A consumer brand wants a radio-controlled toy tank on mecanum wheels that fires soaked gel beads, for children from eight years up. Rival toys only drive and turn. This one must also slide sideways and spin on the spot while its turret aims. The set holds the vehicle, a two-handed controller on AA cells, and a slip-on barrel attachment that gives mist and light for play without beads.

It is used on hard floors, short carpet and dry patios. Beads go in dripping wet, and their water must not reach the electronics. Children will twist the turret by hand and lean on the vehicle. Cells may be reached only with a tool, and the screws must stay with their doors (EN 62115).

The set is made under contract by a toy factory with a toolroom, moulding of plastics and rubbers, die casting, stamping, printing, painting, welding, circuit-board assembly and hand lines. It buys motors, cells, springs, fasteners, and turned or formed metal parts from local suppliers.

| Need | Target |
|---|---|
| Volume | 100,000 sets a year |
| Works cost, packed set | at most €18 |
| Vehicle, turret ahead, attachment off | at most 320 × 200 × 200 mm |
| Mass of the set | at most 1.5 kg |
| Speed on a hard floor | at least 1.2 m/s |
| Climb on short carpet | 10% |
| Beads | 7 to 8 mm soaked; 100 in store |
| Fire | at least 3 shots a second, at most 0.08 J each (EN 71-1) |
| Turret swing | at least 75° each way |
| Barrel elevation, by hand | at least 15° |
| Load on the barrel's end | 40 g |
| Child leaning on the hull | 200 N |
| Vehicle supply | 7.4 V, to suit the brand's charger |
| Play on one charge | at least 15 minutes |

---

**What the wheels must do**

Mecanum wheels need four separate drives, so the cheapest adequate drive gets repeated four times. I size it for 1.5 kg, the limit for the whole set, and so on the safe side for the vehicle. On carpet I assume a rolling drag of 15%. With the 10% slope, each wheel needs 14.7 N × 0.25 / 4 × 46 mm = 0.042 N m.

A 130-size brushed motor gives 5.9 mN m stalled and runs at 14,000 rpm. Two spur stages of 13.3:1 would give about 5 m/s and only some 0.06 N m at stall, which is too close to the demand. Three stages, 10:40, 12:40 and 12:40, give 44.4:1. At 70% efficiency that is 0.18 N m stalled, and I rate it at 0.05 N m. Free speed is 315 rpm, or 1.5 m/s on a 92 mm wheel. With 10% drag on a hard floor about 1.4 m/s remains.

The cost limit rules out metal gearboxes and ball bearings. The gears are moulded acetal of module 0.5 on 2 mm steel pins, and the shafts run in moulded plain bearings. The last wheel sees 0.18 N m / 10 mm = 18 N on a tooth 5 mm wide. With a Lewis factor of 0.24 that is 30 MPa, and 8 MPa at the rated torque. Acetal yields at some 65 MPa.

Four separate gearboxes would need more housings and screws. Instead, two motors lie back to back in one box per axle, with their cans 8 mm apart. The same tray and lid serve both ends of the hull.

**Wheels that stay round**

Each wheel has nine rollers, 35 mm long and 17.4 mm across, at 45° on a radius of 37.3 mm. Where one roller hands over to the next, the rolling radius drops by only about 0.1 mm. A TPE tyre is pressed onto two ABS bushes, which saves a two-shot mould for 3.6 million rollers a year. The bushes bear on the pin close to the plates, so the pin is sheared more than bent.

Two ABS plates trap the pins in open seats. These leave the mould along the axle although the pins lie at 45°.

A leaning child may load two diagonal wheels with 100 N each. The worst contact is at a roller's outer end, 41 mm beyond the middle of the gearbox's outer bearing. The 5 mm shaft then sees 100 × 41 / 12.3 = 333 MPa, and its 4 mm end inside the gear about as much, against about 640 MPa for steel treated as a class 8.8 bolt. The two plain bearings see about 15 and 17 MPa, and their ABS yields at some 40 MPa. At 400,000 shafts a year, heading from boron steel wire forms the hexagon for the wheel without cutting it from thicker bar.

**Throwing a soft, wet bead**

Spinning flywheels would be simple, but wet beads of 7 to 8 mm slip between them or burst, and the energy follows the motor's speed. I choose a spring piston, whose stored energy is fixed. The spring has a rate of 0.286 N/mm and rises from 6.8 to 12.8 N over 20.9 mm, so it stores 0.205 J. Most of that is lost in air and friction. I estimate 0.05 J in a 7.3 mm bead and 0.076 J at worst.

A sector gear with six teeth draws the piston back and lets it fly. At its 10 mm pitch radius the spring asks 0.128 N m, or about 0.15 with friction. A stronger-wound motor on the wheels' own pinion and cluster gears gives 0.3 N m stalled. A pawl stops the spring from driving the train back. The motor sits in the gun, because a drive from the hull would have to cross both the turret's swing and the elevation.

A cam on the same axis pulls the nozzle back so that one bead drops into the chamber. Its 50° dwell lasts 35 ms at four shots a second, in which a bead falls 6 mm from rest. The cam's flanks give the remaining time. The barrel is drawn aluminium tube with a 7.5 mm bore. A moulded bore 37 mm long with half a degree of draft would open by 0.65 mm and leak air.

**Aiming, and hands that interfere**

A worm holds the turret without a brake. With the 10:60 pair behind it the reduction is 240:1, for about 60° a second. The turret rubs with some 15 mN m (3 N of weight × 0.25 × 20 mm). Twisted by hand, a rigid train would strip teeth, so a spring-loaded face clutch slips at 4.3 N × tan 52° × 5.5 mm × 6 = 0.18 N m at the turret. Stops at 90° each way protect the leads.

Elevation is set by hand from 0 to 20°. The 40 g load acts about 127 mm ahead of the trunnion, which makes 0.05 N m, and the gun's own weight adds to it. Two O-rings, squeezed by 20% round the trunnions, are to hold it.

**Where the water goes**

The hopper floor falls 30°, so 10° is left at full elevation. Water from the hopper's slot falls onto a tray above the launcher's motor, while the chamber drains through its own 2 mm hole and a hole in the case below. The tray falls 22.5° forward and keeps 2.5° at full elevation. From the tray the water leaves through a window in the case. A standpipe in the turret ring guards the hole for the leads.

**Current, leads and controls**

All six motors stalled would draw 8.2 A, but the pack's plug carries 3 A. The board measures the current and chops the bridges to hold 3 A. Any two wheels still get their stall torque, and all four together 73% of it. The small power switch carries only the signal to a transistor.

Wheel leads leave each gearbox through a notch, and each motor has a keyed plug. The launcher's leads pass through the turret ring and the 16 mm hole in the middle of its gear. In the controller, sticks that press long-travel keys replace potentiometers, again for cost.

**Making and assembling it**

At this volume nearly everything is moulded. ABS makes the shells, with walls of 1.3 to 1.5 mm. Windows in the shells' rims are filled by leaning saddles on the mould's core, which saves slides. Nylon runs against acetal at the worm, the yaw gear and the cam. The mist attachment carries its own cell, so no contacts are needed at the barrel.

Gearboxes, wheels and launcher are built as units. The launcher case is shut before its main spring goes in, followed by a quarter-turn guide. The gun closes between the turret halves, and the turret drops onto the upper hull. The lower hull takes gearboxes, switch and board before six screws close it. A wheel comes off with one screw, and each battery door has a captive screw.

**Check against the targets**

- Volume: not shown yet. Moulding and heading suit it, but cavity numbers are still to be set, first for the 7.2 million roller bushes a year.
- Cost: not costed; a priced parts list must come before release. Shared gears and gearbox halves, plain bearings and key-type sticks serve it.
- Size: met, 288 × 177 × 192 mm.
- Mass: the budget is 1.1 kg, but a sum over the assemblies comes nearer 1.3 kg. Both pass; to be weighed.
- Speed: met by calculation, 1.4 m/s.
- Sliding sideways and spinning on the spot: four drives and 45° rollers allow both; to be tested on carpet.
- Climb: to be tested. The rated 0.05 N m covers the 0.042 needed, but only at the carpet drag that I assumed.
- Beads: the store is not yet shown to suffice. A hundred beads of 8 mm need 100 × 0.268 cm³ / 0.55 = 49 cm³, with 55% in case they pack loosely. Under a roof 11 mm lower the hopper would hold about 34 cm³, or only about 76 of them even at 60%. The 11 mm add 1.1 cm × 15 cm² = 17 cm³, so that it holds about 51. That is only 4% to spare on an assumed packing, so a filling must be counted; if it falls short, the hopper must grow. Beads of 8 mm must also squeeze into the 7.5 mm barrel; feeding is to be tested.
- Fire rate: about four a second from the drive; feeding at that rate is to be tested.
- Shot energy: to be tested. The worst estimate lies only 5% under the limit; a shot above it calls for a weaker main spring.
- Turret swing and elevation: met, 90° and 20°.
- Barrel load: to be tested, as O-ring friction varies. The gun's own moment must first be worked out and added.
- Mist and light: the attachment has a 1.5 W disc and a lamp; their effect is to be tested.
- Leaning child: to be tested. Shafts and bearings hold by calculation; roller pins, wheel plates, gearbox screws, hull and turret are not worked out, and must be.
- Supply: met, two lithium cells in series.
- Play time: 600 mAh at an assumed 1.5 A gives 24 minutes; to be tested.
- Water and battery access: the two doors meet the rule. Loose screws in the mist attachment, which close it over its built-in cell, would break it. So a ring is pressed into each screw's well: its 3.4 mm hole passes a slim driver, but not the 4.4 mm head. The rings' hold and the drainage are to be tested.

Two springs are weak. The nozzle's has little room, and I estimate a fatigue safety of only 1.2; the main spring, stressed to about 790 MPa, comes out little above 1. Their life is to be tested. If it is short, the main spring has room for more coils and a longer free length, which lower its peak force; the nozzle's needs a longer space.

design.py (build123d, millimetres) builds the pieces and their assembly, and ends with product, the parts list, where each made piece names the folder of its shop programs. Its other words: bodies: what moves as one, the first standing still; joins: how the copies of a body hold; joints: a tree, each at 0 in the pose drawn; stops: copies that meet at the end of a range; couples: gears, screws, belts and cables; followers: pushed along until they touch; rolls: how it runs on the floor; springs: their two ends; cables: drawn only; order: each copy with the way it comes from, and how far; show: about six seconds of the product at work; along: threaded on before the wire is fixed; beside: lies by the product; limbs: a latch, tab or flap that bends as part of its piece; yearly: how many are made in a year; spec: the ratings, loads, sizes and flows of such a product; drives: what moves each axis; tools: tool points with their payload. Part 1 of 4:

FILE: design.py
"""Radio-controlled gel-bead tank on mecanum wheels, with its controller and its mist sleeve. The front is at -x."""

import functools
import math

from build123d import *


# Mouldings and screws
WALL, THIN, DRAFT = 1.5, 1.3, 1.0
WALL_FILLET, RIB_FILLET = 0.75, 0.4  # in the corners between walls, and at the roots of ribs and bosses
GATE_FLAT = 0.5  # on a rim that fits closely, so that the gate's stub stands free
SADDLE_LEAN, SADDLE_LAND, WINDOW_LEAN = 4, 0.3, 3  # a window in a rim is filled by a saddle on the mould's core; both lean, so that the cavity shuts without sliding
SCREW, SCREW_LENGTH, PILOT, CLEAR, WELL, BOSS = 2.3, 8, 1.8, 2.5, 4.9, 5.0  # thread-forming screw 2.3
HULL_SCREW, HULL_PILOT, HULL_CLEAR, HULL_WELL, HULL_BOSS = 2.6, 2.05, 2.8, 5.4, 5.6
END_CLEAR, END_WELL, END_SLOT = 3.3, 5.7, 6.4  # for the screws and bosses at the hull's two ends
SMALL_SCREW, SMALL_PILOT, RIB = 2, 1.55, 1.0
PIN, PIN_SEAT, PIN_BORE, PIN_PRESS = 2, 2.06, 2.15, 1.95  # steel pins, their seats, what runs on them and what is pressed on

# Wheels
AXLE_X, AXLE_Z, TRACK = 98, 46, 136
ROLLERS, ROLLER_CIRCLE, ROLLER_LENGTH, ROLLER_SLOTS = 9, 37.3, 35, 8
BUSH_D, BUSH_LENGTH, TYRE_BORE, ROLLER_PIN = 11.4, 18.7, 11, 46
TIP_AT, TIP_R, THRUST_AT = 21.3, 4.6, 18.9  # along the roller's pin
DISH_R, DISH_TOP, PLATE_R = 22.4, 20, 34.5
ARM = [(-4.8, -4.8, 4.6), (16, -4.6, 26), (34, 4.2, 4), (24, 15.4, 4), (6.5, 5.4, 8), (-4.8, 4.8, 4.6)]  # from its tip toward the hub
ARM_SWEEP, ARM_BANK, ARM_RISE, ARM_UNDER, ARM_EDGE = 48.5, 9, 1.5, 3.6, 2.6
PLATE_SCREW_R, PLATE_PEG_R, CAP_BLADES = 15, 16, 7
PLATE_GATE_R, GATE_RELIEF = 10, 4.5  # the outer plate's sprue, and the hole in the inner plate that takes its stub
HEX, HEX_LENGTH, SHAFT_D, SHAFT_LENGTH, SHAFT_THREAD = 6, 6, 5, 53, 5.8
GEAR_SEAT, KNURL_AT, SHAFT_SHOULDER = 4, (4.3, 13.4), 14.3  # the shaft's inner end; the shoulder's cone rises from the knurl
WHEELS = {"front left": (-1, -1, 14), "front right": (-1, 1, 3), "rear left": (1, -1, 5), "rear right": (1, 1, 30)}  # end, side, angle of the first roller

# Gears and the 130-size motor
MODULE, SHIFT, BACKLASH, FACE, OUTPUT_FACE = 0.5, 0.4, 0.06, 3, 5
Z_MOTOR, Z_PINION, Z_WHEEL, PINION_LENGTH, CLUSTER_LENGTH, WIDE_LENGTH = 10, 12, 40, 7, 7.5, 9.5
THRUST_BOSS, GATE_DIMPLE = (7, 0.5), (2.45, 1.6, 0.6)  # a gear's boss is across and high; the dimple that sinks its gate has a place, a diameter and a depth
GEAR_GATE = (GATE_DIMPLE[0], 0, GATE_DIMPLE[2] - THRUST_BOSS[1])
FIRST_STAGE, STAGE = MODULE * (Z_MOTOR + Z_WHEEL) / 2, MODULE * (Z_PINION + Z_WHEEL) / 2
MOTOR_D, MOTOR_FLATS, MOTOR_LENGTH, MOTOR_SHAFT, MOTOR_NOSE, MOTOR_TAIL = 20, 15, 25, 9.4, 6.15, 10  # the outline of the FA-130
MOTOR_BOSS, MOTOR_STUB, PINION_END = 2.3, 3.6, 0.8  # how far the tail's boss and the shaft stand behind the can; the pinion's closed end

# Axle gearbox: x from the axle toward the hull's middle, y from the centre line
BOX_BACK, BOX_HALF, BOX_DEPTH = -13, 39.5, 12.3
BOX_MOTOR = 2 * STAGE + FIRST_STAGE
BOX_FRONT = BOX_MOTOR + MOTOR_FLATS / 2 + 0.25 + THIN
BOX_Y = {"motor": 29, "first": 36, "second": 32, "output": 28, "pin": 38.5}
BOX_PIN, BOX_SCREWS, BOX_MOUNTS, BOX_LEDGES = 18, [(-6, 0), (22, -14), (22, 14)], [(9, -8), (9, 8)], (-8, 26)

# Hull
FLOOR, SEAM, DECK = 27, AXLE_Z, 88
HULL_PLAN = [(-131, 28), (-125, 42), (124, 42), (131, 33)]
SPONSON_PLAN, BUTTRESS_PLAN = [(-48, 58), (-38, 70), (38, 70), (48, 58)], [(-70, 40), (-54, 47.5), (-44, 48)]
KEEL_SIDE = [(-135, 55), (-130, 39), (-118, FLOOR), (120, FLOOR), (130, 37), (135, 55)]
FENDER_SIDE = [(-140, 40), (-131, 59), (-124, 67), (-115, 69.5), (-50, 81), (122, 81), (131, 73), (140, 40)]
SPINE_PLAN = [(-117, 29), (-109, 39), (70, 39), (76, 33)]
SHOULDER = [(75, 40), (71, 75), (65, 81), (42, DECK)]  # y, z
GLACIS = Plane(origin=(-105, 0, 77.4)).rotated((0, -10, 0))
REAR_DECK, REAR_DECK_TOP = [(72, 30), (125, 30), (130, 23)], 90
SPONSON_SEAMS, SPONSON_ARCH, SHOULDER_SEAMS, SHOULDER_STUDS = (-33.5, 33.5), (24, 2.4), (-27, 27), (-17, 17)  # the arch has a half length and a height
BEVEL_STRIP = [(-32, -28, 1), (-26.5, -22.5, 1), (-20.5, -14.5, 2.2), (-15, 15, 1), (14.5, 20.5, 2.2), (22.5, 26.5, 1), (28, 32, 1)]  # from, to, width in plan
PANEL, PANEL_Z, PANEL_BOSS, PANEL_BACK = [(-28, -8), (-27.3, -20), (27.3, -20), (28, -8), (27.1, 8), (24, 20), (-24, 20), (-27.1, 8)], 54, 39, 66.4
HULL_SCREWS = [(-118, 0, 56), (120, 0, 74), *[(x, y, 68) for x in (-36, 36) for y in (-52, 52)]]  # x, y, height of the joint
BAY_X, BAY_Y, BAY_TOP, DOOR_TAB, DOOR_SLIDE = 16, 48, 44.5, 6, 3  # the tab's screw stands so far beyond the bay
DOOR_SCREW, DOOR_NECK, DOOR_THREAD, DOOR_NUT, NUT_SEAT = (2.5, 10), 1.9, 3.7, (5, 2), 7.4  # captive screw M2.5 x 10 and its nut ISO 4032
NUT_COLLAR, NUT_LIP = (7.8, 1.4), (3.2, 1)  # the collar round the nut's pocket is across and high; staked, it is a lip with a bore and a thickness
PACK_D, PACK_LENGTH, PACK_Y, PACK_PLUG, PACK_PLUG_AT = 14.6, 52, -21, (10.5, 25, 8), (-8, 27)  # two 14500 cells in their sleeve, and the mated plug SM-3P
SWITCH_AT, SWITCH_HOLES, SWITCH_Z, SWITCH_KNOB, SWITCH_DISH = (-34, 0), 15, 32.5, 5, (16, 26)  # slide switch SS12F15 over a dish for the finger
BOARD, BOARD_Z, BOARD_T, BOARD_HOLES = (64, 84), 51, 1.6, [(x, y) for x in (-27, 27) for y in (-37, 37)]
PLUG_X, PLUGS = -27, {"front left": -27, "rear left": -18, "yaw": -4.5, "launcher": 4.5, "rear right": 18, "front right": 27}  # motor plugs along the board's front edge
BATTERY_PLUG, SWITCH_PLUG, CYCLE_PLUG = (15, 35), (-15, 37), (-15, -37)

# Turret mount and yaw drive
RING_D, RING_FLANGE, RING_BOTTOM, RING_SCREW_R, WIRE_HOLE = 40, 48, 81.6, 12.6, 16
YAW_MODULE, Z_YAW, Z_CLUTCH, RING_PLAY = 1, 60, 10, 0.2
YAW_RANGE, YAW_LUG_R, YAW_LUG = 90, 25.5, 13  # the stop lug's radius and half angle
YAW_PINION_X, WORM_D, WORM_Z, WORM_LENGTH, YAW_MOTOR_Y = YAW_MODULE * (Z_YAW + Z_CLUTCH) / 2, 6, 70, 12, 10.8
WORM_X = YAW_PINION_X + (MODULE * Z_WHEEL + WORM_D) / 2
YAW_CASE_Z, YAW_SCREWS, YAW_PIN = (61.1, 72), [(46, -17), (31, 25), (64, 24)], 22
WORM_START = YAW_MOTOR_Y - 3
CLUTCH_R, CLUTCH_TEETH, CLUTCH_DEPTH, CLUTCH_SPRING = 5.5, 6, 0.6, (0.5, 6.6, 4, 13.3)  # the spring's wire, outside, coils and free length

# Turret, seen from the left: x, z
TURRET_BASE, CHEEK_IN, CHEEK_EDGE, CHEEK_OUT, TAIL_HALF = DECK + 0.4, 27.8, 31, 40, 26
CHEEK = [(-45, TURRET_BASE), (-52, 109), (-39, 164, 17), (8, 165), (42, 161), (55, 146), (58, 137), (58, TURRET_BASE)]
CHEEK_BEVEL = [6, 8.5, 8.5, 9, 9, 9, 7, 0.8]
TAIL = [(50, 96), (50, 143), (61, 143), (79, 130), (88, 118), (88, 102), (81, 96)]
CHIN, CHIN_HALF = [(-40, TURRET_BASE + 0.3), (-53.6, TURRET_BASE + 0.3, 2), (-56, 97, 2), (-40, 97)], 17
NUMBER_PLATE = [(-45, 103), (-41, 108), (-12, 108), (-9, 105), (-9, 91), (-40, 91)]
BULLETS_X, POD_AT, POD_SCREWS, DRUM_AT, DRUM_D, DRUM_DEPTH, DRUM_LEAN = (-34.5, -27.7, -20.9), (16, 127), 17, (77, 113), 35, 18, 27
POD_ROWS = [(-26, 19, 12), (-13, 21, 13.9), (0, 21, 14.1), (13, 19.6, 13.4), (26, 15.2, 10.4)]  # x, half height, depth
POD_DASHES = [(-21.5, -13), (-8.5, 5.5), (6.8, 8.6), (9.9, 11.7)]
TURRET_SCREWS = [(-50.7, 92.9, CHIN_HALF), (66, 130, TAIL_HALF), (60.8, 100.6, TAIL_HALF)]  # x, z, side wall

# Gun
BORE_Z, TRUNNION_X, TRUNNION_D, TRUNNION_END, PITCH_RANGE = 123.5, 16, 12, 34, 20
STOP_R, STOP_LUG, FRICTION_RING, FRICTION_Y = 20, 17, (11.5, 2), 28.2  # the lug's radius and half angle; the ring's bore and cord
GUN_HALF, TOP_HALF, ROOF, MANTLET, MANTLET_R = 26.6, 24, 183.5, (-12, 124), 43
GUN_SIDE = [(-55, 93.5, 26), (-55, 167, MANTLET_R), (8, 167, 12), (47, 156, 8), (50, 113, 8), (36, 99.5, 8), (20, 93.5, 8)]
TOP_SIDE = [(-24, 155), (-11, ROOF, 7), (48, ROOF, 5), (48, 148)]
COLLAR = [(-71, 20), (-68, 20.4), (-67.6, 23.2), (-64.5, 24.2), (-64, 25.6), (-44, 26.2)]  # x, radius
COLLAR_RIDGES = [(-18, -8), (-6.5, -3.5), (3.5, 6.5), (8, 18)]  # from and to, above the barrel's axis
MUZZLE_X, MUZZLE_D, MUZZLE_LENGTH, MOUTH_D = -92, 35, 24.4, 11
KNOB, KNOB_R, KNOB_HALF, LUG_HALF, HINGE_PIN, HINGE_LENGTH = (49.4, 177.5), 6.3, 27.3, 6.7, 3, 30
HATCH_PLAN, HATCH_TOP, HATCH_RANGE, CATCH_RANGE, OPENING = [(-7, 12), (1, 21.5), (41, 21.5), (46, 15)], 189.3, 100, 4.6, (-1, 20, 17)
KEEPER_Z, CATCH_DEPTH, CATCH_RAMP = 179.7, 0.6, 40  # the lip that the catch hooks under, and the angle of its holding face to the pull
GUN_SCREWS, HOPPER_TOP, HOPPER_SLOPE = [(-41.5, 107), (37.6, 110), (38, 142)], 179.3, 30
STIRRER_TOP, STIRRER_HALF = 149, 1.8  # the blade on the nozzle that stirs the beads

# Launcher
CASE_HALF, CASE_PIN = 21.3, 40
SECTOR_MODULE, SECTOR_Z, SECTOR_TEETH, SECTOR_REST, CAM_LEAD = 0.8, 25, 6, -145, 115
RACK_DROP, RACK_START, STROKE = 6.8, -2.1, 20.9
GEAR_Z = BORE_Z - RACK_DROP - SECTOR_MODULE * SECTOR_Z / 2
GUN_MOTOR_DROP = 7  # degrees below the line of the gears
GUN_MOTOR_X, GUN_MOTOR_Z = TRUNNION_X - 2 * STAGE - FIRST_STAGE * math.cos(math.radians(GUN_MOTOR_DROP)), GEAR_Z - FIRST_STAGE * math.sin(math.radians(GUN_MOTOR_DROP))
GUN_Y = {"motor": -9.2, "first": -17.7, "second": -13.7, "sector": -9.5, "teeth": -3.5, "ratchet": 2.5, "pawl": 3.1, "cam": 10.3}
RATCHET_TEETH, RATCHET_ROOT, RATCHET_TIP, RATCHET_FACE = 20, 7.7, 8.8, 3.9
PAWL_AT, PAWL_T, PAWL_TAIL, PAWL_PIN, PAWL_RANGE = (27, 99), 3, (3.1, 2.3), 10, 6  # the tail is its spring's seat, from the pivot
PAWL_SPRING, PAWL_SPRING_LENGTH = (0.3, 2.8, 8, 9), 7
CYCLE_BODY, CYCLE_X, CYCLE_EAR, CYCLE_TRAVEL, CYCLE_PRESS = (5.7, 6, 5), 32.6, (2.6, -5.4), 2, 1.5  # the switch that the tappet presses once a shot
TRAY, GUIDE_D, GUIDE_LUG, GUIDE_FLATS = [(-37, 111.45), (-22.5, 117.45)], 9, (6.5, 4), 6.4  # the drip tray's upper face; the spring guide's bayonet
CAM_BASE, CAM_NOSE, CAM_LIFT, CAM_FREE, CAM_DWELL, CAM_T, CAM_HUB = 2, 2.85, 9.4, 0.25, 50, 2.2, 3.8
CAM_DOG, CAM_NECK = (2.9, 5, 2), 1  # the sector's dog that drives the cam has two radii and a width; the neck on its hub clears the tappet's finger
TAPPET_ARM, TAPPET_T, TAPPET_FINGER, TAPPET_SLOT = 7, 3, 4, 7.5  # the arm's height and thickness, the finger's width, and the mouth of the arm's slot
CYLINDER_X, CYLINDER_LENGTH, CYLINDER_BORE, CYLINDER_D, SPOUT_D, SPOUT_BORE, SPOUT_LENGTH = -21, 28.5, 16.3, 19.8, 5.2, 3.3, 14.2
POCKET_D, POCKET_DEPTH, POCKET_BACK = 11.6, 0.6, (13, 0.5)  # the nozzle spring's pocket in the cylinder's end; the pad behind it is across and high
PISTON_RING = (14, 1.5)  # bore and cord of the seal and of the bumper
PISTON_X, PISTON_LENGTH, PISTON_D, PISTON_GROOVE = CYLINDER_X + WALL + PISTON_RING[1], 34, 11.4, (1.6, 3.8, 13.2)
SPRING_SEAT_X, MAIN_SPRING, NOZZLE_SPRING = 40.1, (0.7, 8, 22, 80), (0.55, 11, 3.3, 20.8)  # wire, outside, coils, free length
FEED_X, FEED_D, FEED_END, TEE_D, TEE_BACK, TEE_FRONT, NECK_D, NECK_TOP, DRAIN_D = -44.2, 9, 1, 12.4, -36.7, -59, 12, 133.5, 2
SEAT_X, BREECH_X, NOZZLE_D, NOZZLE_STUB, NOZZLE_SEAL = -48.85, -50, 8, 5.6, 3.2
TAPPET_FLANGE, NOZZLE_TAIL, SPOUT_LIP = 2, (7, 2.5), (4.8, 0.8)  # the tail is across and long; the lip has a bore and a thickness
BARREL_D, BARREL_WALL, BARREL_LENGTH = 9.5, 1, 37  # for soaked gel beads of 7.3
CASE_SIDE = [(-52, 114), (-52, 131.5), (-23.1, 131.5), (-23.1, 135.3), (43.5, 135.3), (43.5, 114.2), (33.3, 114.2), (33.3, 96.3), (21, 93.4), (-36, 93.4), (-36, 114)]  # its front roof takes the piston's blow endwise
CASE_SCREWS = [(-55.5, 112.5), (22, 139.6)]
CASE_LUGS = [[(-51.1, 116), (-58.8, 116, 3), (-58.8, 109.2, 3), (-51.1, 109.2, 3)], [(18.7, 134.6), (25.3, 134.6), (25.3, 142.9, 3), (18.7, 142.9, 3)],
             [(-45, 114.6), (-45, 103.5, 3), (-35.4, 103.5), (-35.4, 109), (-38.6, 109), (-41.8, 112.2), (-41.8, 114.6)], [(32.7, 114.8), (32.7, 106.6), (41, 106.6, 3), (41, 114.8)], [(34.5, 134.6), (41.5, 134.6), (41.5, 145.5, 3), (34.5, 145.5, 3)]]

# Controller: x to the right, y up, its face at z = 0
PAD_PLAN = [(21, 118), (22, 122), (39, 118), (59.5, 103), (62.5, 80), (48.5, 61.5), (55.3, 13), (51.5, 0), (46, 0), (39, 6), (32.5, 24), (32.5, 30), (21.5, 56), (14, 53)]
PAD_SEAM, PAD_BACK, PAD_BAY, PAD_BAY_AT, PAD_LEAN, PAD_AT, PAD_TURN = -9, -22, -31, (-3.5, 86), 3, (63.6, -143.5), -52
PAD_PANEL, PAD_FLOOR, PAD_SHOULDER = [(21, 118), (29.5, 107), (22.5, 84.5), (14.5, 78.3)], -1.8, [(42, 116), (55, 106.5)]
STICK_AT, STICK_D, STICK_TOP, STICK_ROCKER, STICK_TILT, STICK_AXLE = (43.3, 88.3), 16, 7.6, 5, 11.5, (3, 12.2)  # the axle is across and half its length
ROUND_BUTTON, LOZENGES, WEDGE_AT, LAMP_AT, PAD_SWITCH = (0, 98.3), [(-8.5, 105, 40), (8.5, 105, -40), (-8.5, 91, -45), (8.5, 91, 45)], (8.7, 62), (0, 89.7), (0, 73)
PAD_BOARD, PAD_BOARD_Z, HOLDER = [(15, 57), (21, 60), (44, 65), (57, 80), (55.5, 100), (40, 111)], -6.9, (31, 57, 15.6)
KEY_HEIGHT, KEY_TRAVEL, KEY_FREE = 2.5, 0.15, 0.25
SOFT_KEY, SOFT_HEIGHT, SOFT_TRAVEL, SOFT_PLUNGER = (6, 6, 3.2), 5, 1.3, 2.6  # the long-travel keys under the sticks
SOFT_PRESS = 0.25  # a stick's web holds both its keys in so far; at full tilt their silicone gives as much past the closing point
PAD_BOARD_SCREWS, PAD_SCREWS = [(-30, 71), (30, 71), (-35, 105.5), (35, 105.5)], [(x * s, y) for x, y in ((28, 115), (39, 52), (46, 12)) for s in (-1, 1)]
HOLDER_SEAT = 0.3  # two ledges lift the holder clear of the bay's round corners
CELL_BAY, CELL_PLUG, HOLDER_Z, HOLDER_SCREWS = 33, (0, 61.5), 1.9, [(0, -12), (0, 12)]  # half the bay's length, the socket for the holder's leads
GRIP_SPINE, GRIP_RIM, GRIP_FINS, GRIP_STRUTS = [(61.5, 75.5), (63.5, 60), (64, 45), (62.3, 28), (58.6, 12), (54.5, 1.5)], [(62.5, 76.5), (70, 65), (74, 47), (72.3, 29), (65.5, 12), (55.5, 2.5)], 15, [(50, 6), (34, 6), (16, 12)]

# Mist sleeve: z from the mouth of its socket
SLEEVE_D, SLEEVE_LENGTH, SLEEVE_SOCKET, SLEEVE_CAP, SLEEVE_BORE, SLEEVE_AT = 38.4, 62, 20, 10, 11.4, (105, 140)
TANK_ANGLE, MIST_R, MIST_DISC, WICK_D, SLEEVE_SCREWS = 52, 12.2, 10, 5, [(0, -12.5), (0, 12.5)]
DISC_T, DISC_RING, FILLER_D, VENT_D = 1.1, (7.5, 1), 3.6, 0.5  # the ring has a bore and a cord
SCREW_KEEPER = (3.4, 3, 0.03)  # the ring in a screw's well has a bore, a length and a press
WICK_SPRING, WICK_SPRING_LENGTH, SEAL_FREE = (0.3, 4.6, 6, 11), 8, 1.2  # the seal's free height over its fitted one
MIST_X, MIST_CELL, CELL_PAD, MIST_DRIVER, MIST_POSTS = -11.8, (7, 14, 20), 1, (7.6, 14, 16.5), [(-9.6, -5.5), (-9.6, 5.5)]  # the posts are its button and its lamp


# Features that the mouldings share

SIDE = Plane.XZ  # x and z as drawn, height toward the tank's left
ALONG = Plane.YZ  # y and z as drawn, height along x


def slope(angle):
    return math.tan(math.radians(angle))


def polar(radius, angle, centre=(0, 0)):
    return centre[0] + radius * math.cos(math.radians(angle)), centre[1] + radius * math.sin(math.radians(angle))


def both(half):
    """An outline from its half on one side of the first axis."""
    return [*half, *[(p[0], -p[1], *p[2:]) for p in reversed(half)]]


def across(half):
    """An outline from its half on one side of the second axis."""
    return [*half, *[(-p[0], *p[1:]) for p in reversed(half)]]


def rect(x0, x1, y0, y1, radius=0):
    return [(x0, y0, radius), (x1, y0, radius), (x1, y1, radius), (x0, y1, radius)]


def oval(x, y, length, width):
    return rect(x - length / 2, x + length / 2, y - width / 2, y + width / 2, min(length, width) / 2 - 0.1)


def bar(a, b, width):
    side = (Vector(*b) - Vector(*a)).normalized().rotate(Axis.Z, 90) * width / 2
    return [(p.X, p.Y) for p in (Vector(*a) - side, Vector(*b) - side, Vector(*b) + side, Vector(*a) + side)]


def lug(radius, start, end, centre=(0, 0)):
    """A stop that lies along a circle from one angle to another, and takes its load endwise."""
    return [polar(radius + side, angle, centre) for side, angle in ((-1.5, start), (1.5, start), (1.5, end), (-1.5, end))]


def corners(points, inset, height):
    """Start, end, centre and sweep of each corner of an outline (x, y, radius) whose sides are moved in by inset."""
    spots, count = [Vector(p[0], p[1], height) for p in points], len(points)
    hand = math.copysign(1, sum(a.cross(b).Z for a, b in zip(spots, spots[1:] + spots[:1])))
    ways = [(b - a).normalized() for a, b in zip(spots, spots[1:] + spots[:1])]
    insets = inset if isinstance(inset, list) else [inset] * count
    found = []
    for k, spot in enumerate(spots):
        u, v, before, after = ways[k - 1], ways[k], insets[k - 1], insets[k]
        sine = u.cross(v).Z
        spot = spot + (v * before - u * after) * (hand / sine)
        sweep, radius = math.atan2(sine, u.dot(v)), points[k][2] if len(points[k]) > 2 else 0
        radius = radius and max(radius - after * math.copysign(1, sine * hand), 0.2)
        reach = radius * math.tan(abs(sweep) / 2)
        start = spot - u * reach
        found.append((start, spot + v * reach, radius and start + Vector(-u.Y, u.X) * math.copysign(radius, sine), math.degrees(sweep)))
    return found


def arc(start, end, centre, sweep):
    return Edge.make_three_point_arc(start, centre + (start - centre).rotate(Axis.Z, sweep / 2), end)


def rim(turns):
    arcs = [arc(*turn) for turn in turns if turn[2] != 0]
    return Face(Wire(arcs + [Edge.make_line(a[1], b[0]) for a, b in zip(turns, turns[1:] + turns[:1])]))


def pad(points, levels, plane=Plane.XY):
    """A drafted or bevelled extrusion: the outline at each level (height, inset). An inset may be a list, one for each side."""
    rings = [corners(points, inset, height) for height, inset in levels]
    faces = [rim(rings[0]), rim(rings[-1])]
    for low, high in zip(rings, rings[1:]):
        for k in range(len(points)):
            faces.append(Face(Wire.make_polygon([low[k - 1][1], low[k][0], high[k][0], high[k - 1][1]])))
            if low[k][2] == 0:
                continue
            if math.hypot(*list(low[k][2] - high[k][2])[:2]) < 1e-6:
                faces.append(Face.revolve(Edge.make_line(low[k][0], high[k][0]), abs(low[k][3]), Axis(low[k][2], (0, 0, math.copysign(1, low[k][3])))))
            else:
                faces.append(Face.make_surface_from_curves(arc(*low[k]), arc(*high[k])))
    return Solid(Shell(faces)).moved(plane.location)


def taper(points, start, end, plane=Plane.XY, draft=DRAFT, inset=0):
    """An extrusion that narrows from start to end; with a negative draft it widens."""
    return pad(points, [(start, inset), (end, inset + abs(end - start) * slope(draft))], plane)


def rib(points, top, root, plane=Plane.XY):
    """A rib or pillar that has its size at the top."""
    return taper(points, top, root, plane, -0.6)


def turned(profile, plane=Plane.XY, at=(0, 0)):
    """A profile (radius, height) revolved about the plane's normal."""
    face = Face(Wire.make_polygon([(r, 0, h) for r, h in profile]))
    return Solid.revolve(face, 360, Axis.Z).moved(plane.location * Pos(*at))


def cone(at, d, start, end, plane=Plane.XY, draft=DRAFT):
    """A boss, peg or cored hole of diameter d at start, which narrows toward end."""
    return turned([(0, start), (d / 2, start), (d / 2 - abs(end - start) * slope(draft), end), (0, end)], plane, at)


def boss(at, d, top, root, plane=Plane.XY):
    return cone(at, d, top, root, plane, -0.6)


def hole(at, d, start, end, plane=Plane.XY):
    return cone(at, d, start, end, plane, 0)


def pilot(at, mouth, floor, plane=Plane.XY, d=PILOT):
    """The hole for a thread-forming screw, with its lead-in."""
    way = math.copysign(1, floor - mouth)
    r = d / 2 + 0.04
    return turned([(0, mouth), (r + 0.3, mouth), (r, mouth + 0.4 * way), (r - abs(floor - mouth) * slope(0.55), floor), (0, floor)], plane, at)


def well(at, joint, outside, plane=Plane.XY, d=WELL, clear=CLEAR):
    """The well for a screw's head, down to one wall from the joint, and the hole through that wall."""
    way = math.copysign(1, outside - joint)
    seat = joint + WALL * way
    return turned([(0, joint - way), (clear / 2, joint - way), (clear / 2, seat), (d / 2, seat), (d / 2 + abs(outside - seat) * slope(0.6), outside), (0, outside)], plane, at)


def long_bore(start, end):
    """A gear's bore on its pin: a lead-in, straight for 6, and drafted beyond."""
    r = PIN_BORE / 2
    return turned([(0, start), (r + 0.3, start), (r, start + 0.3), (r, start + 6), (r + (end - start - 6) * slope(0.6), end), (0, end)])


def pin_seat(at, mouth, floor, plane=Plane.XY, d=PIN_SEAT):
    """A blind seat for a pin or a shaft's end, with its lead-in."""
    return turned([(0, mouth), (d / 2 + 0.4, mouth), (d / 2, mouth + math.copysign(0.5, floor - mouth)), (d / 2, floor), (0, floor)], plane, at)


def tube(outside, wall, length):
    """A tube, or the room that a coil spring takes as fitted."""
    with BuildPart() as part:
        with BuildSketch():
            Circle(outside / 2)
            Circle(outside / 2 - wall, mode=Mode.SUBTRACT)
        extrude(amount=length)
    return part.part


def join(*solids):
    add(list(solids))


def cut(*solids):
    add(list(solids), mode=Mode.SUBTRACT)


def common(first, *others):
    for other in others:
        first = (first & other).solid()
    return first


def inside_corners(solid):
    """The edges at which two faces meet in a notch."""
    sides = {}
    for face in solid.faces():
        for edge in face.edges():
            sides.setdefault(edge, []).append((face.normal_at(edge @ 0.5), edge % 0.5))
    pairs = {edge: found for edge, found in sides.items() if len(found) == 2}
    return ShapeList(edge for edge, ((one, along), (other, _)) in pairs.items() if one.cross(other).dot(along) < 0 and one.get_angle(other) > 55)


def within(*solids):
    return lambda point: any(solid.is_inside(point, 1e-3) for solid in solids)


def round_corners(part, where, radius=WALL_FILLET):
    """Fillets the inside corners that the part has so far; where picks them by their middle."""
    fillet([edge for edge in inside_corners(part.part) if where(edge @ 0.5)], radius)


def join_rooted(part, *solids, where=lambda middle: True):
    """Joins ribs and bosses, with a fillet wherever they meet the part or each other."""
    join(*solids)
    round_corners(part, lambda middle: within(*solids)(middle) and where(middle), RIB_FILLET)


def rounded(room, plane=Plane.XY, end=-1):
    """A pocket to be cut, with a fillet round its floor: its last face along the plane's normal, or with end 0 its first."""
    return room.fillet(WALL_FILLET, room.faces().sort_by(Axis(plane.origin, plane.z_dir))[end].edges())


def flipped(solids):
    """The solids and their mirror images on the tank's other side."""
    return [*solids, *[s.mirror(Plane.XZ) for s in solids]]


def teeth(count, shift, module=MODULE, present=None):
    """The outline of an involute gear of 20 degrees, with round roots and a tooth on +x; a pinion's tips are cut back. present: how many teeth a sector has."""
    pitch, pressure = module * count / 2, math.radians(20)
    base, root, tip = pitch * math.cos(pressure), pitch + module * (shift - 1.25), pitch + module * (shift + 1) - 0.1 * (shift > 0)
    involute = lambda angle: math.tan(angle) - angle
    thick = module * (math.pi / 2 + 2 * shift * math.tan(pressure)) - BACKLASH * module / MODULE
    half = lambda r: math.degrees(thick / 2 / pitch + involute(pressure) - involute(math.acos(min(base / r, 1))))
    low = root + 0.25 * module
    foot = base if base > low + 0.1 else low
    edges, angles = [], [360 * k / count for k in range(present or count)]
    for angle, following in zip(angles, angles[1:] + [360]):
        for side in (-1, 1):
            edges.append(Edge.make_three_point_arc(*[polar(r, angle + side * half(r)) for r in (foot, (foot + tip) / 2, tip)]))
            if foot > low:
                edges.append(Edge.make_line(polar(low, angle + side * half(foot)), polar(foot, angle + side * half(foot))))
        edges.append(Edge.make_line(polar(tip, angle - half(tip)), polar(tip, angle + half(tip))))
        edges.append(Edge.make_three_point_arc(polar(low, angle + half(foot)), polar(root, (angle + following) / 2), polar(low, following - half(foot))))
    face = Face(Wire(edges))
    return face if face.normal_at().Z > 0 else -face


def section(points):
    """A closed sketch on the plane XZ from points (radius, height), to be revolved about z."""
    return Face(Wire.make_polygon([(r, 0, h) for r, h in points]))


# Wheels: z is the axle and points outward; hand is 1 where a roller's outer end leads anticlockwise

def roller_plane(hand):
    return Plane(origin=(ROLLER_CIRCLE, 0, 0), x_dir=(1, 0, 0), z_dir=(0, hand, 1))


def make_roller_tyre():
    end, crown = ROLLER_LENGTH / 2, AXLE_Z - ROLLER_CIRCLE
    with BuildPart() as part:
        with BuildSketch(Plane.XZ):
            with BuildLine():  # the crown's arc keeps the wheel round
                ThreePointArc((7.0, 0.8 - end), (crown, 0), (7.0, end - 0.8))
                Polyline((7.0, end - 0.8), (6.5, end), (TYRE_BORE / 2, end), (TYRE_BORE / 2, -end), (6.5, -end), (7.0, 0.8 - end))
            make_face()
        revolve(axis=Axis.Z)
        slots = [pad(rect(7.45, 10, -1.1, 1.1), [(way * 1.3, 0), (way * end, [-0.17, 0, -0.17, -0.17])]) for way in (-1, 1)]  # they run out toward the ends
        with PolarLocations(0, ROLLER_SLOTS):
            cut(*slots)
    return part.part


def make_roller_bush():
    """Its floor is a funnel that leads the pin into the bore."""
    r, bore, end = BUSH_D / 2, PIN_BORE / 2, BUSH_LENGTH
    with BuildPart() as part:
        revolve(section([(r - 0.3, 0), (r, 0.5), (r - 0.16, end - 1.5), (4, end), (bore + 0.3, end), (bore, end - 0.3), (bore, end - 2.3), (r - 1.2, end - 4.2), (r - 1.05, 0)]), Axis.Z)
    return part.part


@functools.cache
def spoked_dish():
    """What both plates of a wheel of hand 1 share: the dish, its nine swept arms and the open seats of the pins."""
    axis, seat = roller_plane(1), PIN_SEAT / 2 + 0.02
    blade = Plane(origin=axis.from_local_coords((0, 0, TIP_AT)), x_dir=(-1, 0, 0)).rotated((0, 0, ARM_SWEEP))
    blade = Plane(blade.location * Rot(-ARM_BANK, -ARM_RISE, 0))
    with BuildPart() as arm:
        extrude(rim(corners(ARM, 0, -ARM_UNDER)).moved(blade.location), TIP_R + ARM_UNDER, dir=blade.z_dir)
        fillet(arm.faces().sort_by(Axis(blade.origin, blade.z_dir))[-1].edges(), ARM_EDGE)
        fillet(arm.faces().filter_by(blade).sort_by(Axis(blade.origin, blade.z_dir))[0].edges(), ARM_EDGE)
    room = taper([(-9.8, 12), (-7.5, -7.5, 6.8), (7.5, -7.5, 6.8), (9.8, 12)], THRUST_AT, 4, axis, -5)
    corner = [axis.from_local_coords((0, y, z)) for y, z in ((-seat, 15), (-seat, ROLLER_PIN / 2 + 0.1), (seat, ROLLER_PIN / 2 + 0.1))]
    slot = common(taper([*[(p.Y, p.Z) for p in corner], (corner[2].Y + 0.15, 6), (corner[0].Y, 6)], 30, 45, ALONG, 0),
                  pad(rect(ROLLER_CIRCLE - seat + 0.02, ROLLER_CIRCLE + seat - 0.02, 0, 25), [(18, 0), (13, -0.055), (12, -0.6), (5, -0.68)]))  # its mouth is flared
    with BuildPart() as part:
        revolve(section([(0, 0), (PLATE_R - 3, 0), (PLATE_R - 3, 14.4), (PLATE_R - 0.3, 14.4), (PLATE_R, 16.2), (DISH_R + 5, DISH_TOP - 1.4), (DISH_R + 1.1, DISH_TOP), (0, DISH_TOP)]), Axis.Z)
        with PolarLocations(0, ROLLERS):
            add(arm.part)
        back = turned([(DISH_R + 0.9, -1), (PLATE_R, -1), (PLATE_R - 1.2, 15.2), (DISH_R + THIN, DISH_TOP - 2.2)])
        cut(back.fillet(WALL_FILLET, back.edges().filter_by(GeomType.CIRCLE).sort_by(Axis.Z)[-1:]), rounded(cone((0, 0), 2 * DISH_R - 0.7, THIN, DISH_TOP + 3, draft=-1), end=0))
        with PolarLocations(0, ROLLERS):
            cut(room, slot)
    return part.part


def dish(hand):
    return spoked_dish() if hand > 0 else spoked_dish().mirror(Plane.XZ)


PLATE_SCREWS = [polar(PLATE_SCREW_R, angle) for angle in (0, 120, 240)]
PLATE_PEG, PLATE_GATE = (-PLATE_PEG_R, 0), polar(PLATE_GATE_R, 30)


def outer_plate(hand):
    with BuildPart() as part:
        add(dish(hand))
        cut(*[hole(at, CLEAR, -1, 2) for at in [(0, 0), *PLATE_SCREWS]], hole(PLATE_PEG, 3.2, -1, 2))
    return part.part


def inner_plate(hand):
    """It lies turned over in the wheel, so its z points to the hull."""
    with BuildPart() as part:
        add(dish(hand))
        braces = [rib(bar(polar(4.4, angle), polar(DISH_R + 0.2, angle), THIN), 8.4, 1) for angle in range(0, 360, 60)]
        join_rooted(part, cone((0, 0), 10.4, 1, 12), *[boss(at, BOSS, 8.5, 1) for at in PLATE_SCREWS], *braces, where=lambda middle: middle.Z < 8)
        join(hole(PLATE_PEG, 3, 1, -1.2))
        cut(hole((0, 0), CLEAR, -1, 2), hole(PLATE_GATE, GATE_RELIEF, -1, 2).mirror(Plane.XZ), *[pilot(at, 0, 9) for at in PLATE_SCREWS])
        corner = (HEX + 0.1) / 2 / math.cos(math.radians(30))
        cut(pad([polar(corner, 60 * k) for k in range(6)], [(THIN, 0), (THIN + HEX_LENGTH, -0.06), (12, -0.5)]))
    return part.part


def make_outer_plate_a():
    return outer_plate(1)


def make_outer_plate_b():
    return outer_plate(-1)


def make_inner_plate_a():
    return inner_plate(1)


def make_inner_plate_b():
    return inner_plate(-1)


def make_hub_cap():
    """z = 0 is where its well stands on the outer plate."""
    r, face = DISH_R - 0.3, DISH_TOP - THIN - 3
    with BuildPart() as part:
        revolve(section([(1.15, 0), (3.3, 0), (3.55, face - THIN), (r - 1.4, face - THIN), (r - 1.3, face - 4), (r, face - 4), (r - 0.1, face), (2.5, face), (2.2, WALL), (1.15, WALL)]), Axis.Z)
        cut(taper(rect(r - GATE_FLAT, r + 1, -6, 6), face - 4, face, draft=-DRAFT))
        blade = pad([polar(3.2, 5), polar(13.5, 3), polar(21, -13), polar(21.3, 3), polar(21, 22), polar(14, 40), polar(3.2, 38)], [(face - 0.5, 0), (face + 2.7, [0.1, 0.3, 0.3, 0.3, 0.5, 0.3, 0.1])])
        blade = blade.split(Plane(origin=(14, 0, face + 2.6), z_dir=(0.03, 0.17, 1)), Keep.BOTTOM).split(Plane(origin=(15, 3, face + 2.1), z_dir=(0.22, 0.05, 1)), Keep.BOTTOM)
        with PolarLocations(0, CAP_BLADES):
            add(blade)
    return part.part


# Gears and axle gearboxes

def make_motor_pinion():
    """It is pressed on until the shaft meets its closed end, z = 0."""
    with BuildPart() as part:
        extrude(teeth(Z_MOTOR, SHIFT), PINION_LENGTH)
        cut(pin_seat((0, 0), PINION_LENGTH, PINION_END, d=PIN_PRESS))
    return part.part


def gate_dimple():
    radius, d, depth = GATE_DIMPLE
    return cone((radius, 0), d, -THRUST_BOSS[1], depth - THRUST_BOSS[1], draft=10)


def cluster(length):
    with BuildPart() as part:
        extrude(teeth(Z_WHEEL, -SHIFT), FACE)
        extrude(teeth(Z_PINION, SHIFT), length)
        join(hole((0, 0), THRUST_BOSS[0], -THRUST_BOSS[1], 1))
        cut(turned([(4.4, FACE - 1.3), (7.8, FACE - 1.3), (8, FACE), (4.2, FACE)]), long_bore(-THRUST_BOSS[1], length), gate_dimple())
    return part.part


def make_cluster_gear():
    return cluster(CLUSTER_LENGTH)


def make_wide_cluster_gear():
    """Its long pinion drives the last wheel, whose teeth bear the most."""
    return cluster(WIDE_LENGTH)


def make_output_gear():
    """Its lead-in at z = 0 stops on the shaft's shoulder."""
    bore, end = GEAR_SEAT / 2 - 0.04, SHAFT_SHOULDER - KNURL_AT[0]
    with BuildPart() as part:
        extrude(teeth(Z_WHEEL, -SHIFT), OUTPUT_FACE)
        cut(cone((0, 0), 15.8, OUTPUT_FACE, 2))
        join(cone((0, 0), 8, 1, end))
        cut(turned([(0, 0), (SHAFT_D / 2, 0), (bore, SHAFT_SHOULDER - KNURL_AT[1] + 0.07), (bore, end), (0, end)]))
    return part.part


def make_output_shaft():
    """z = 0 is its inner end. The hexagon is tapped M2, and the gear's seat is knurled."""
    neck, end = SHAFT_LENGTH - HEX_LENGTH, SHAFT_LENGTH - SHAFT_THREAD
    with BuildPart() as part:
        revolve(section([(0, 0), (GEAR_SEAT / 2 - 0.3, 0), (GEAR_SEAT / 2, 0.3), (GEAR_SEAT / 2, KNURL_AT[1]), (SHAFT_D / 2, SHAFT_SHOULDER), (SHAFT_D / 2, neck), (0, neck)]), Axis.Z)
        with BuildSketch(Plane.XY.offset(neck)):
            RegularPolygon(HEX / 2, 6, major_radius=False)
        extrude(amount=HEX_LENGTH)
        cut(turned([(0, SHAFT_LENGTH), (1, SHAFT_LENGTH), (1, end), (0.8, end), (0.8, end - 1.2), (0, end - 1.7)]))
    return part.part


def gearbox_half(lid):
    """All axes lie in the joint, z = 0; the half stands above it. The tray is used turned over."""
    roof, first, second = BOX_DEPTH - THIN, 2 * STAGE, STAGE
    plan, inside, motor_end = rect(BOX_BACK, BOX_FRONT, -BOX_HALF, BOX_HALF, 3), BOX_HALF - 1, BOX_Y["motor"] - MOTOR_LENGTH
    pin_start = BOX_Y["pin"] - BOX_PIN
    with BuildPart() as part:
        join(taper(plan, 0, BOX_DEPTH))
        cut(rounded(taper(plan, 0, roof, inset=THIN)))
        pillars = [rect(x - 1.8, x + 1.8, y0, y1) for x, face, length in ((first, BOX_Y["first"], CLUSTER_LENGTH), (second, BOX_Y["second"], WIDE_LENGTH))
                   for y0, y1 in ((pin_start - 1.2, face - length - 0.2), (face + 0.7, inside))]
        bearings = [rect(-4.5, 4.5, 15, 17.8), rect(-4.3, 4.3, 35.6, inside), rect(-5.9, -4.3, BOX_Y["output"] + 0.3, inside)]
        cradle = [rect(first + 4.4, BOX_FRONT - 0.8, BOX_Y["motor"] + 0.15, BOX_Y["motor"] + 1.6), rect(first + 3.4, BOX_FRONT - 0.8, 2.2, motor_end - 0.15),
                  rect(first + 3.4, BOX_MOTOR - MOTOR_FLATS / 2 - 0.2, 2.2, 19)]
        join_rooted(part, *flipped([rib(points, 0, roof + 0.5) for points in pillars + bearings + cradle]), *[boss(at, WELL + 2.4 if lid else BOSS, 0, roof + 0.5) for at in BOX_SCREWS])
        seats = [hole((x, 0), PIN_SEAT, pin_start - 0.1, BOX_Y["pin"] + 0.1, SIDE) for x in (first, second)]
        seats += [hole((0, 0), GEAR_SEAT + 0.2, 12, 20, SIDE), hole((0, 0), SHAFT_D + 0.2, 30, BOX_HALF + 1, SIDE), hole((BOX_MOTOR, 0), MOTOR_NOSE + 0.1, BOX_Y["motor"] - 1, BOX_Y["motor"] + 3, SIDE),
                  hole((BOX_MOTOR, 0), MOTOR_TAIL + 0.1, 0.5, motor_end + 1, SIDE), hole((BOX_MOTOR, 0), 7.2, BOX_HALF - 2, BOX_HALF + 1, SIDE)]  # the last clears the motor's pinion
        cut(*flipped(seats), taper(rect(BOX_FRONT - 1.45, BOX_FRONT + 1, -8.5, 8.5), 0, 2.5, draft=0))  # the notch bares the motors' terminals
        cut(*flipped([taper(oval(BOX_MOTOR + x, 16, 2.4, 16), roof - 0.1, BOX_DEPTH + 0.1, draft=-2) for x in (-3, 3)]))  # vents over the motors
        if lid:
            cut(*[well(at, 0, BOX_DEPTH) for at in BOX_SCREWS], *[hole(at, 6, roof - 1, BOX_DEPTH) for at in BOX_MOUNTS])
        else:
            cut(*[pilot(at, 0, roof) for at in BOX_SCREWS], *[hole(at, CLEAR, roof - 1, BOX_DEPTH) for at in BOX_MOUNTS])
    return part.part


def make_gearbox_tray():
    return gearbox_half(False)


def make_gearbox_lid():
    return gearbox_half(True)


# Hull

BOX_FEET = [(end * (AXLE_X - x), y) for end in (-1, 1) for x, y in BOX_MOUNTS]
LEDGES_X = [end * (AXLE_X - x) for end in (-1, 1) for x in BOX_LEDGES]  # where the hulls take each gearbox between them
SWITCH_SCREWS = [(SWITCH_AT[0], SWITCH_AT[1] + way * SWITCH_HOLES / 2) for way in (-1, 1)]


def door_plan(half):
    tab = half + DOOR_TAB + 4
    return [(-BAY_X - 1, -half - WALL - 0.5), (BAY_X + 1, -half - WALL - 0.5), (BAY_X + 1, half + 1), (5, tab), (-5, tab), (-BAY_X - 1, half + 1)]


def panel_windows():
    points = [(x, z + PANEL_Z) for x, z in PANEL]
    return flipped([taper(points, PANEL_BACK, 75, SIDE, 0, -0.15)])


def panel_saddles(end):
    """The mould's saddles in one hull's half of these windows, which ends at the given height."""
    way, run = math.copysign(1, end - SEAM), abs(end - SEAM)
    side = SPONSON_PLAN[1][1] - run * slope(DRAFT) + SADDLE_LAND
    flank = [(side + (run + 1) * slope(SADDLE_LEAN), SEAM - way), (side - slope(SADDLE_LEAN), end + way)]
    return [common(window, taper(across(flank), -60, 60, ALONG, 0)) for window in panel_windows()]


def sponson_seams(end):
    """The grooves beside the side panels, from the hulls' joint to where they run out."""
    side, run = SPONSON_PLAN[1][1], abs(end - SEAM)
    return flipped([pad(rect(x - 0.25, x + 0.25, side - 0.35, side + 1), [(SEAM, 0), (end, [-run * slope(lean) for lean in (DRAFT, 0.55, 0, 0.55)])]) for x in SPONSON_SEAMS])


def relief(points, face, low, high):
    """A ridge or groove on a sloping face. It is drawn in plan, so that it leaves the mould upward."""
    return taper(points, SEAM, 2 * DECK, draft=0).split(face.offset(high), Keep.BOTTOM).split(face.offset(low), Keep.TOP)


def keel(wall):
    top = SEAM + bool(wall)
    plans = [taper(both(plan), top, FLOOR + wall, inset=wall) for plan in (HULL_PLAN, SPONSON_PLAN, BUTTRESS_PLAN)]
    return common(plans[0], taper(KEEL_SIDE, -50, 50, SIDE, 0, wall)), *plans[1:]

def battery_bay(plane, half, staked, top=BAY_TOP - FLOOR):
    """A bay for two cells and the seat of its door, in the wall that lies on the plane. The screw backs out of its nut into a pocket, in which it slides with the door.
    A collar is heat-staked over the nut, so that the screw cannot push it out.."""
    bay, door, near, screw = rect(-BAY_X, BAY_X, -half, half), door_plan(half), -half - WALL, half + DOOR_TAB
    ledge, nut_top = [-1.5, -1.5, -4, -DOOR_SLIDE - 1.5, -4, -1.5], NUT_SEAT + DOOR_NUT[1] + 0.4
    join(taper(bay, 1, top + WALL, plane, inset=-WALL), pad(door, [(1, ledge), (2 * WALL, ledge)], plane),
         taper(rect(-4.3, 4.3, half + 0.5, screw + DOOR_SLIDE + 4.3, 1), WALL, NUT_SEAT, plane), taper(rect(-4, 4, half + 0.6, screw + 4, 1), NUT_SEAT - 1, nut_top, plane))
    cut(rounded(taper(rect(-BAY_X, BAY_X, -half, half, WALL_FILLET + 0.5), 0, top, plane), plane), taper(door, 0, WALL, plane, inset=-0.15), taper(door, 0, WALL, plane, inset=-0.15).moved(Pos(plane.y_dir * DOOR_SLIDE)))
    cut(taper(rect(-6.3, 6.3, near - 3.2, -half + 1), WALL, 2 * WALL + 0.2, plane, 0), taper(rect(-5, 14.6, half - 9, half - 2, 1), top - 1, top + 2, plane, 0))
    corner = (DOOR_NUT[0] - 0.06) / 2 / math.cos(math.radians(30))
    pocket = [polar(corner, 60 * k, (0, screw)) for k in range(6)]
    cut(taper(oval(0, screw + DOOR_SLIDE / 2, 5.6, 5.6 + DOOR_SLIDE), WALL, NUT_SEAT - WALL, plane), hole((0, screw), DOOR_SCREW[0] + 0.2, WALL, nut_top, plane),
        pad(pocket, [(NUT_SEAT, 0), (nut_top - 0.4, 0), (nut_top, -0.3)], plane))
    (collar, height), (lip_bore, lip) = NUT_COLLAR, NUT_LIP
    if staked:
        join(tube(collar, (collar - lip_bore) / 2, lip).moved(plane.location * Pos(0, screw, NUT_SEAT + DOOR_NUT[1])))
    else:
        join(cone((0, screw), collar, nut_top, nut_top + height, plane).cut(taper(pocket, nut_top, nut_top + height, plane, -DRAFT, -0.3)))


def make_lower_hull(staked=True):
    inner, rooms = FLOOR + WALL, keel(WALL)
    with BuildPart() as part:
        join(*keel(0))
        cut(*rooms)
        round_corners(part, within(*rooms))
        chin = [(-130.4, SEAM), (-133, SEAM), (-132, 39), (-121, 28.4), (-118.6, 28.4), (-129.6, 39.4)]
        join(*[taper(chin, y - w, y + w, SIDE, 0) for y, w in ((-18, 3), (-6, 3), (6, 3), (18, 3))])
        join(*flipped([taper([(-127.6, SEAM), (-131.2, SEAM), (-130.8, 39), (-123, 31), (-121, 31), (-127.6, 39)], 31.8, 34.2, SIDE, 0)]))
        half, rise = SPONSON_ARCH
        join(*flipped([pad(rect(-half - 0.4, half + 0.4, 64.2, 69), [(FLOOR + 1, 0), (FLOOR + rise + WALL, [rise, 4, 0, 4])])]))
        cut(*flipped([pad(rect(-half, half, 65, 72), [(FLOOR, 0), (FLOOR + rise, [rise, 4, 0, 4])])]), *sponson_seams(FLOOR - 1))
        battery_bay(Plane.XY.offset(FLOOR), BAY_Y, staked)
        finger_dish = rect(SWITCH_AT[0] - SWITCH_DISH[0] / 2, SWITCH_AT[0] + SWITCH_DISH[0] / 2, -SWITCH_DISH[1] / 2, SWITCH_DISH[1] / 2, 4)
        join_rooted(part, taper(finger_dish, inner - 0.5, SWITCH_Z, draft=10, inset=0.2 - WALL))
        cut(rounded(taper(finger_dish, FLOOR, SWITCH_Z - WALL, draft=10)), *[hole(at, SMALL_SCREW + 0.3, FLOOR, SWITCH_Z) for at in SWITCH_SCREWS])
        end = PACK_Y + PACK_LENGTH / 2 + 0.3
        join(rib(rect(-10, 10, end, end + THIN), BAY_TOP - 8, BAY_TOP + 0.5),
             *[rib(rect(way * (PACK_D + 0.3), way * (BAY_X + 0.5), y, y + THIN), FLOOR + 5, BAY_TOP + 0.5) for way in (-1, 1) for y in (PACK_Y - 16, PACK_Y + 14)])
        # Bosses for the board, gearboxes and upper hull, and posts behind the side panels
        join_rooted(part, *[boss(at, BOSS, BOARD_Z, inner - 0.5) for at in BOARD_HOLES], *[boss(at, BOSS, SEAM - BOX_DEPTH, inner - 0.5) for at in BOX_FEET],
                    *[boss((x, y), HULL_WELL + 2.6, z + 1, inner - 0.5) for x, y, z in HULL_SCREWS],
                    *flipped([rib(rect(x - 0.7, x + 0.7, PANEL_BACK - 5, PANEL_BACK - 0.3), SEAM + 8, inner - 0.5) for x in (-26, 26)]),
                    *flipped([rib(rect(x - RIB / 2, x + RIB / 2, 28, 41), SEAM - BOX_DEPTH, inner - 0.5) for x in LEDGES_X]), where=lambda middle: within(*rooms)(middle) and abs(middle.Z - SEAM + BOX_DEPTH) > 0.01)
        # The upper hull's four middle bosses stand in round sockets. Those at its ends stand in slots, and their screws have play, so that the hulls may differ in length
        sockets = [hole((x, y), HULL_BOSS + 0.2, z, z + 2) if y else taper(oval(x, y, END_SLOT, HULL_BOSS + 0.2), z, z + 2, draft=0) for x, y, z in HULL_SCREWS]
        cut(*[pilot(at, BOARD_Z, inner + 2) for at in BOARD_HOLES], *[pilot(at, SEAM - BOX_DEPTH, FLOOR + 1) for at in BOX_FEET],
            *[well((x, y), z, FLOOR, d=HULL_WELL if y else END_WELL, clear=HULL_CLEAR if y else END_CLEAR) for x, y, z in HULL_SCREWS], *sockets,
            taper(rect(SWITCH_AT[0] - 1.8, SWITCH_AT[0] + 1.8, -3.4, 3.4, 0.3), FLOOR, SWITCH_Z + 1, draft=0))
        cut(*panel_windows(), *[hole((x, SEAM), SHAFT_D + 1, -50, 50, SIDE) for x in (-AXLE_X, AXLE_X)])
    return part.part


def topsides(wall):
    """Fenders, spine, sponsons, rear deck and bumper; with a wall, the room inside them."""
    foot = SEAM - bool(wall)
    fender = common(taper(both(HULL_PLAN), foot, DECK, inset=wall), taper(FENDER_SIDE, -50, 50, SIDE, 0, wall))
    for side in (-1, 1):
        for point, normal in (((-124, side * 38, 67), (-0.45, side * 0.6, 0.66)), ((-115, side * 39.5, 69.5), (-0.12, side * 0.7, 0.7)), ((0, side * 39, 81), (0, side, 1))):
            fender = fender.split(Plane(origin=point, z_dir=normal).offset(-wall), Keep.BOTTOM)
    spine = taper(both(SPINE_PLAN), 64 - bool(wall), DECK - wall, draft=7, inset=wall).split(GLACIS.offset(-wall), Keep.BOTTOM)
    sponson = common(taper(both(SPONSON_PLAN), foot, DECK, inset=wall), taper(across(SHOULDER), -60, 60, ALONG, 0, wall))
    for end in (-1, 1):
        for side in (-1, 1):
            sponson = sponson.split(Plane(origin=(end * 43, side * 64, 76), z_dir=(end * 0.55, side * 0.5, 0.67)).offset(-wall), Keep.BOTTOM)
            sponson = sponson.split(Plane(origin=(end * 44, side * 42, DECK), z_dir=(end * 0.68, side * 0.21, 0.7)).offset(-wall), Keep.BOTTOM)
    deck = pad(both([(-54, 19), (-48, 27), (-30, 27), (-30.5, 10)]), [(80 - bool(wall), wall - 0.5), (DECK - wall, wall + 1)])
    rear = pad(both(REAR_DECK), [(70 - bool(wall), wall), (REAR_DECK_TOP - 3 - wall / 2, wall + 0.6), (REAR_DECK_TOP - wall, wall / 2 + 3.5)])
    bumper = pad(both([(-135, 20), (-130, 25), (-122, 25.5)]), [(foot, wall), (56.5 - wall / 2, wall + 0.4), (59.5 - wall, wall / 2 + 2.6)])
    buttress = pad(both(BUTTRESS_PLAN), [(foot, wall), (73 - wall / 2, wall + 0.5), (76 - wall, wall / 2 + 3.5)])
    return fender, spine, sponson, deck, rear, bumper, buttress


def softened(room, shortest=0):
    """A room under the upper hull, with a fillet along each edge above its floor."""
    floor = room.bounding_box().min.Z
    return room.fillet(WALL_FILLET, [edge for edge in room.edges() if edge.center().Z > floor + 0.1 and edge.length > shortest])


def bumper_recess(reach):
    """The shallow window in the bumper, out to reach ahead of its floor."""
    return taper(across([(18, 48), (15.5, 54.5)]), -134.2, -134.2 - reach, ALONG, -3)


def make_upper_hull():
    shoulder = Plane(origin=(0, *SHOULDER[3]), x_dir=(1, 0, 0), z_dir=(0, SHOULDER[3][1] - SHOULDER[2][1], SHOULDER[2][0] - SHOULDER[3][0]))
    bevel = Plane(origin=(0, *SHOULDER[2]), x_dir=(1, 0, 0), z_dir=(0, 1, 1))
    rail, under = [(0, 27), (38, 27), (38, 35), (0, 35)], DECK - WALL
    with BuildPart() as part:
        join(*topsides(0))
        join(*flipped([pad(rail, [(-1, 0), (4.6, [1.4, 4, 1.4, 3])], GLACIS)]))
        fender, spine, sponson, deck, *ends = topsides(WALL)
        cut(softened(fender, 100), softened(spine), softened(sponson), deck, *map(softened, ends), *flipped([rounded(pad(rail, [(-2, [1.6, 2, 1.6, 2]), (3.1, [2.6, 5, 2.6, 4])], GLACIS), GLACIS)]))
        cut(taper([(-132, 61), (-129.2, 61), (-123.2, 66.6), (-119, 67.9), (-119, 72), (-132, 72)], -19, 19, SIDE, 0), bumper_recess(3))
        # Glacis: number plate, lamps' blanks, ribbed rails, studs and trim
        trim = [taper(oval(0, 16, 13, 4.8), -0.5, 1.2, GLACIS, 20), taper([(36, 28.5), (54, 25), (55, 29), (36, 34)], -0.5, 2, GLACIS, 20),
                taper([(-7.5, 20), (-7.5, 26), (1, 33), (1, 27)], -0.5, 1.2, GLACIS, 20),
                *[taper(rect(4 + 2 * k, 5.1 + 2 * k, 28.8, 33.2), 4.2, 5.1, GLACIS, 14) for k in range(15)], *[taper(rect(u, u + 6, 22, 25.5, 1), -0.5, 0.9, GLACIS, 20) for u in (9, 18, 27)]]
        # Shoulders, side fins, tow hooks and the rear deck's fittings
        trim += [taper(oval(x, 12, 5, 12), -0.5, 1.2, shoulder, 25) for x in (-33.5, 33.5)] + [cone((x, 19), 5.4, -0.5, 1, shoulder, 25) for x in SHOULDER_STUDS]
        trim += [relief(rect(x0, x1, 68.2 - width, 68.2), bevel, -0.5, 0.5) for x0, x1, width in BEVEL_STRIP]
        trim += [pad(rect(-131.2, -127.6, 31.8, 34.2), [(SEAM, 0), (54, 0.1), (56, [0.5, 0.1, 0.5, 2.4])]), taper(oval(101, 14, 13, 4.8), REAR_DECK_TOP - 0.5, REAR_DECK_TOP + 1.4, draft=20),
                 turned([(0, 110), (1.3, 110), (1.3, 113), (2.2, 113.2), (2.2, 123), (0, 123.4)], ALONG, (14, REAR_DECK_TOP + 0.05))]
        join(*flipped(trim), taper(both([(16, 13), (22, 16), (44, 16)]), -0.5, 1.3, GLACIS, 25), taper(rect(-6.5, -5, -19, 19), -0.5, 0.7, GLACIS, 15))
        cut(*sponson_seams(SHOULDER[2][1]), *flipped([relief(rect(x - 0.3, x + 0.3, 43, 64.4), shoulder, -0.3, 1) for x in SHOULDER_SEAMS]),
            *flipped([taper(bar((x - 2, 17), (x + 2, 21), 1.1), 1.2, 0.5, shoulder, 20) for x in SHOULDER_STUDS]))
        # Turret bearing, yaw stops and the bosses
        r = RING_D / 2 + RING_PLAY
        bearing = turned([(r - 1, RING_BOTTOM + 0.15), (r + 1.6, RING_BOTTOM + 0.15), (r + 1.7, DECK - 1), (r + 3, DECK - 1), (r + 3, TURRET_BASE - 0.05), (r - 1, TURRET_BASE - 0.05)])
        stop = 180 - YAW_RANGE - YAW_LUG - 0.1
        join_rooted(part, bearing, *[rib(lug(YAW_LUG_R, way * stop, way * (stop - 30)), RING_BOTTOM + 0.6, under + 0.5) for way in (-1, 1)], boss((YAW_PINION_X, 0), BOSS, 82.6, under + 0.5),
                    *[boss(at, BOSS, YAW_CASE_Z[1], under + 0.5) for at in YAW_SCREWS], *[rib(rect(WORM_X - 5, WORM_X + 1, y, y + 1.3), WORM_Z + MOTOR_FLATS / 2 + 0.05, under + 0.5) for y in (15, 29)],
                    where=lambda middle: middle.Z < DECK - 1 and math.hypot(middle.X, middle.Y) > r)
        fender, _, sponson, _, rear, *_ = topsides(WALL / 2)
        join_rooted(part, *[common(boss((x, y), HULL_BOSS, z, 95), roof) for (x, y, z), roof in zip(HULL_SCREWS, [fender, rear, *[sponson] * 4])])
        join(*flipped([common(rib(rect(x - 0.7, x + 0.7, 37.7, 42), SEAM + BOX_DEPTH + 0.15, 95), fender) for x in LEDGES_X]))
        cut(turned([(0, 80), (r - 0.12, 80), (r - 0.03, DECK), (r + 0.35, TURRET_BASE), (0, TURRET_BASE)]), pin_seat((YAW_PINION_X, 0), 82.6, under), *[pilot(at, YAW_CASE_Z[1], under) for at in YAW_SCREWS],
            *[pilot((x, y), z, z + (10 if x < -AXLE_X else 14), d=HULL_PILOT) for x, y, z in HULL_SCREWS])
        cut(*panel_windows(), *[hole((x, SEAM), SHAFT_D + 1, -50, 50, SIDE) for x in (-AXLE_X, AXLE_X)])
    return part.part
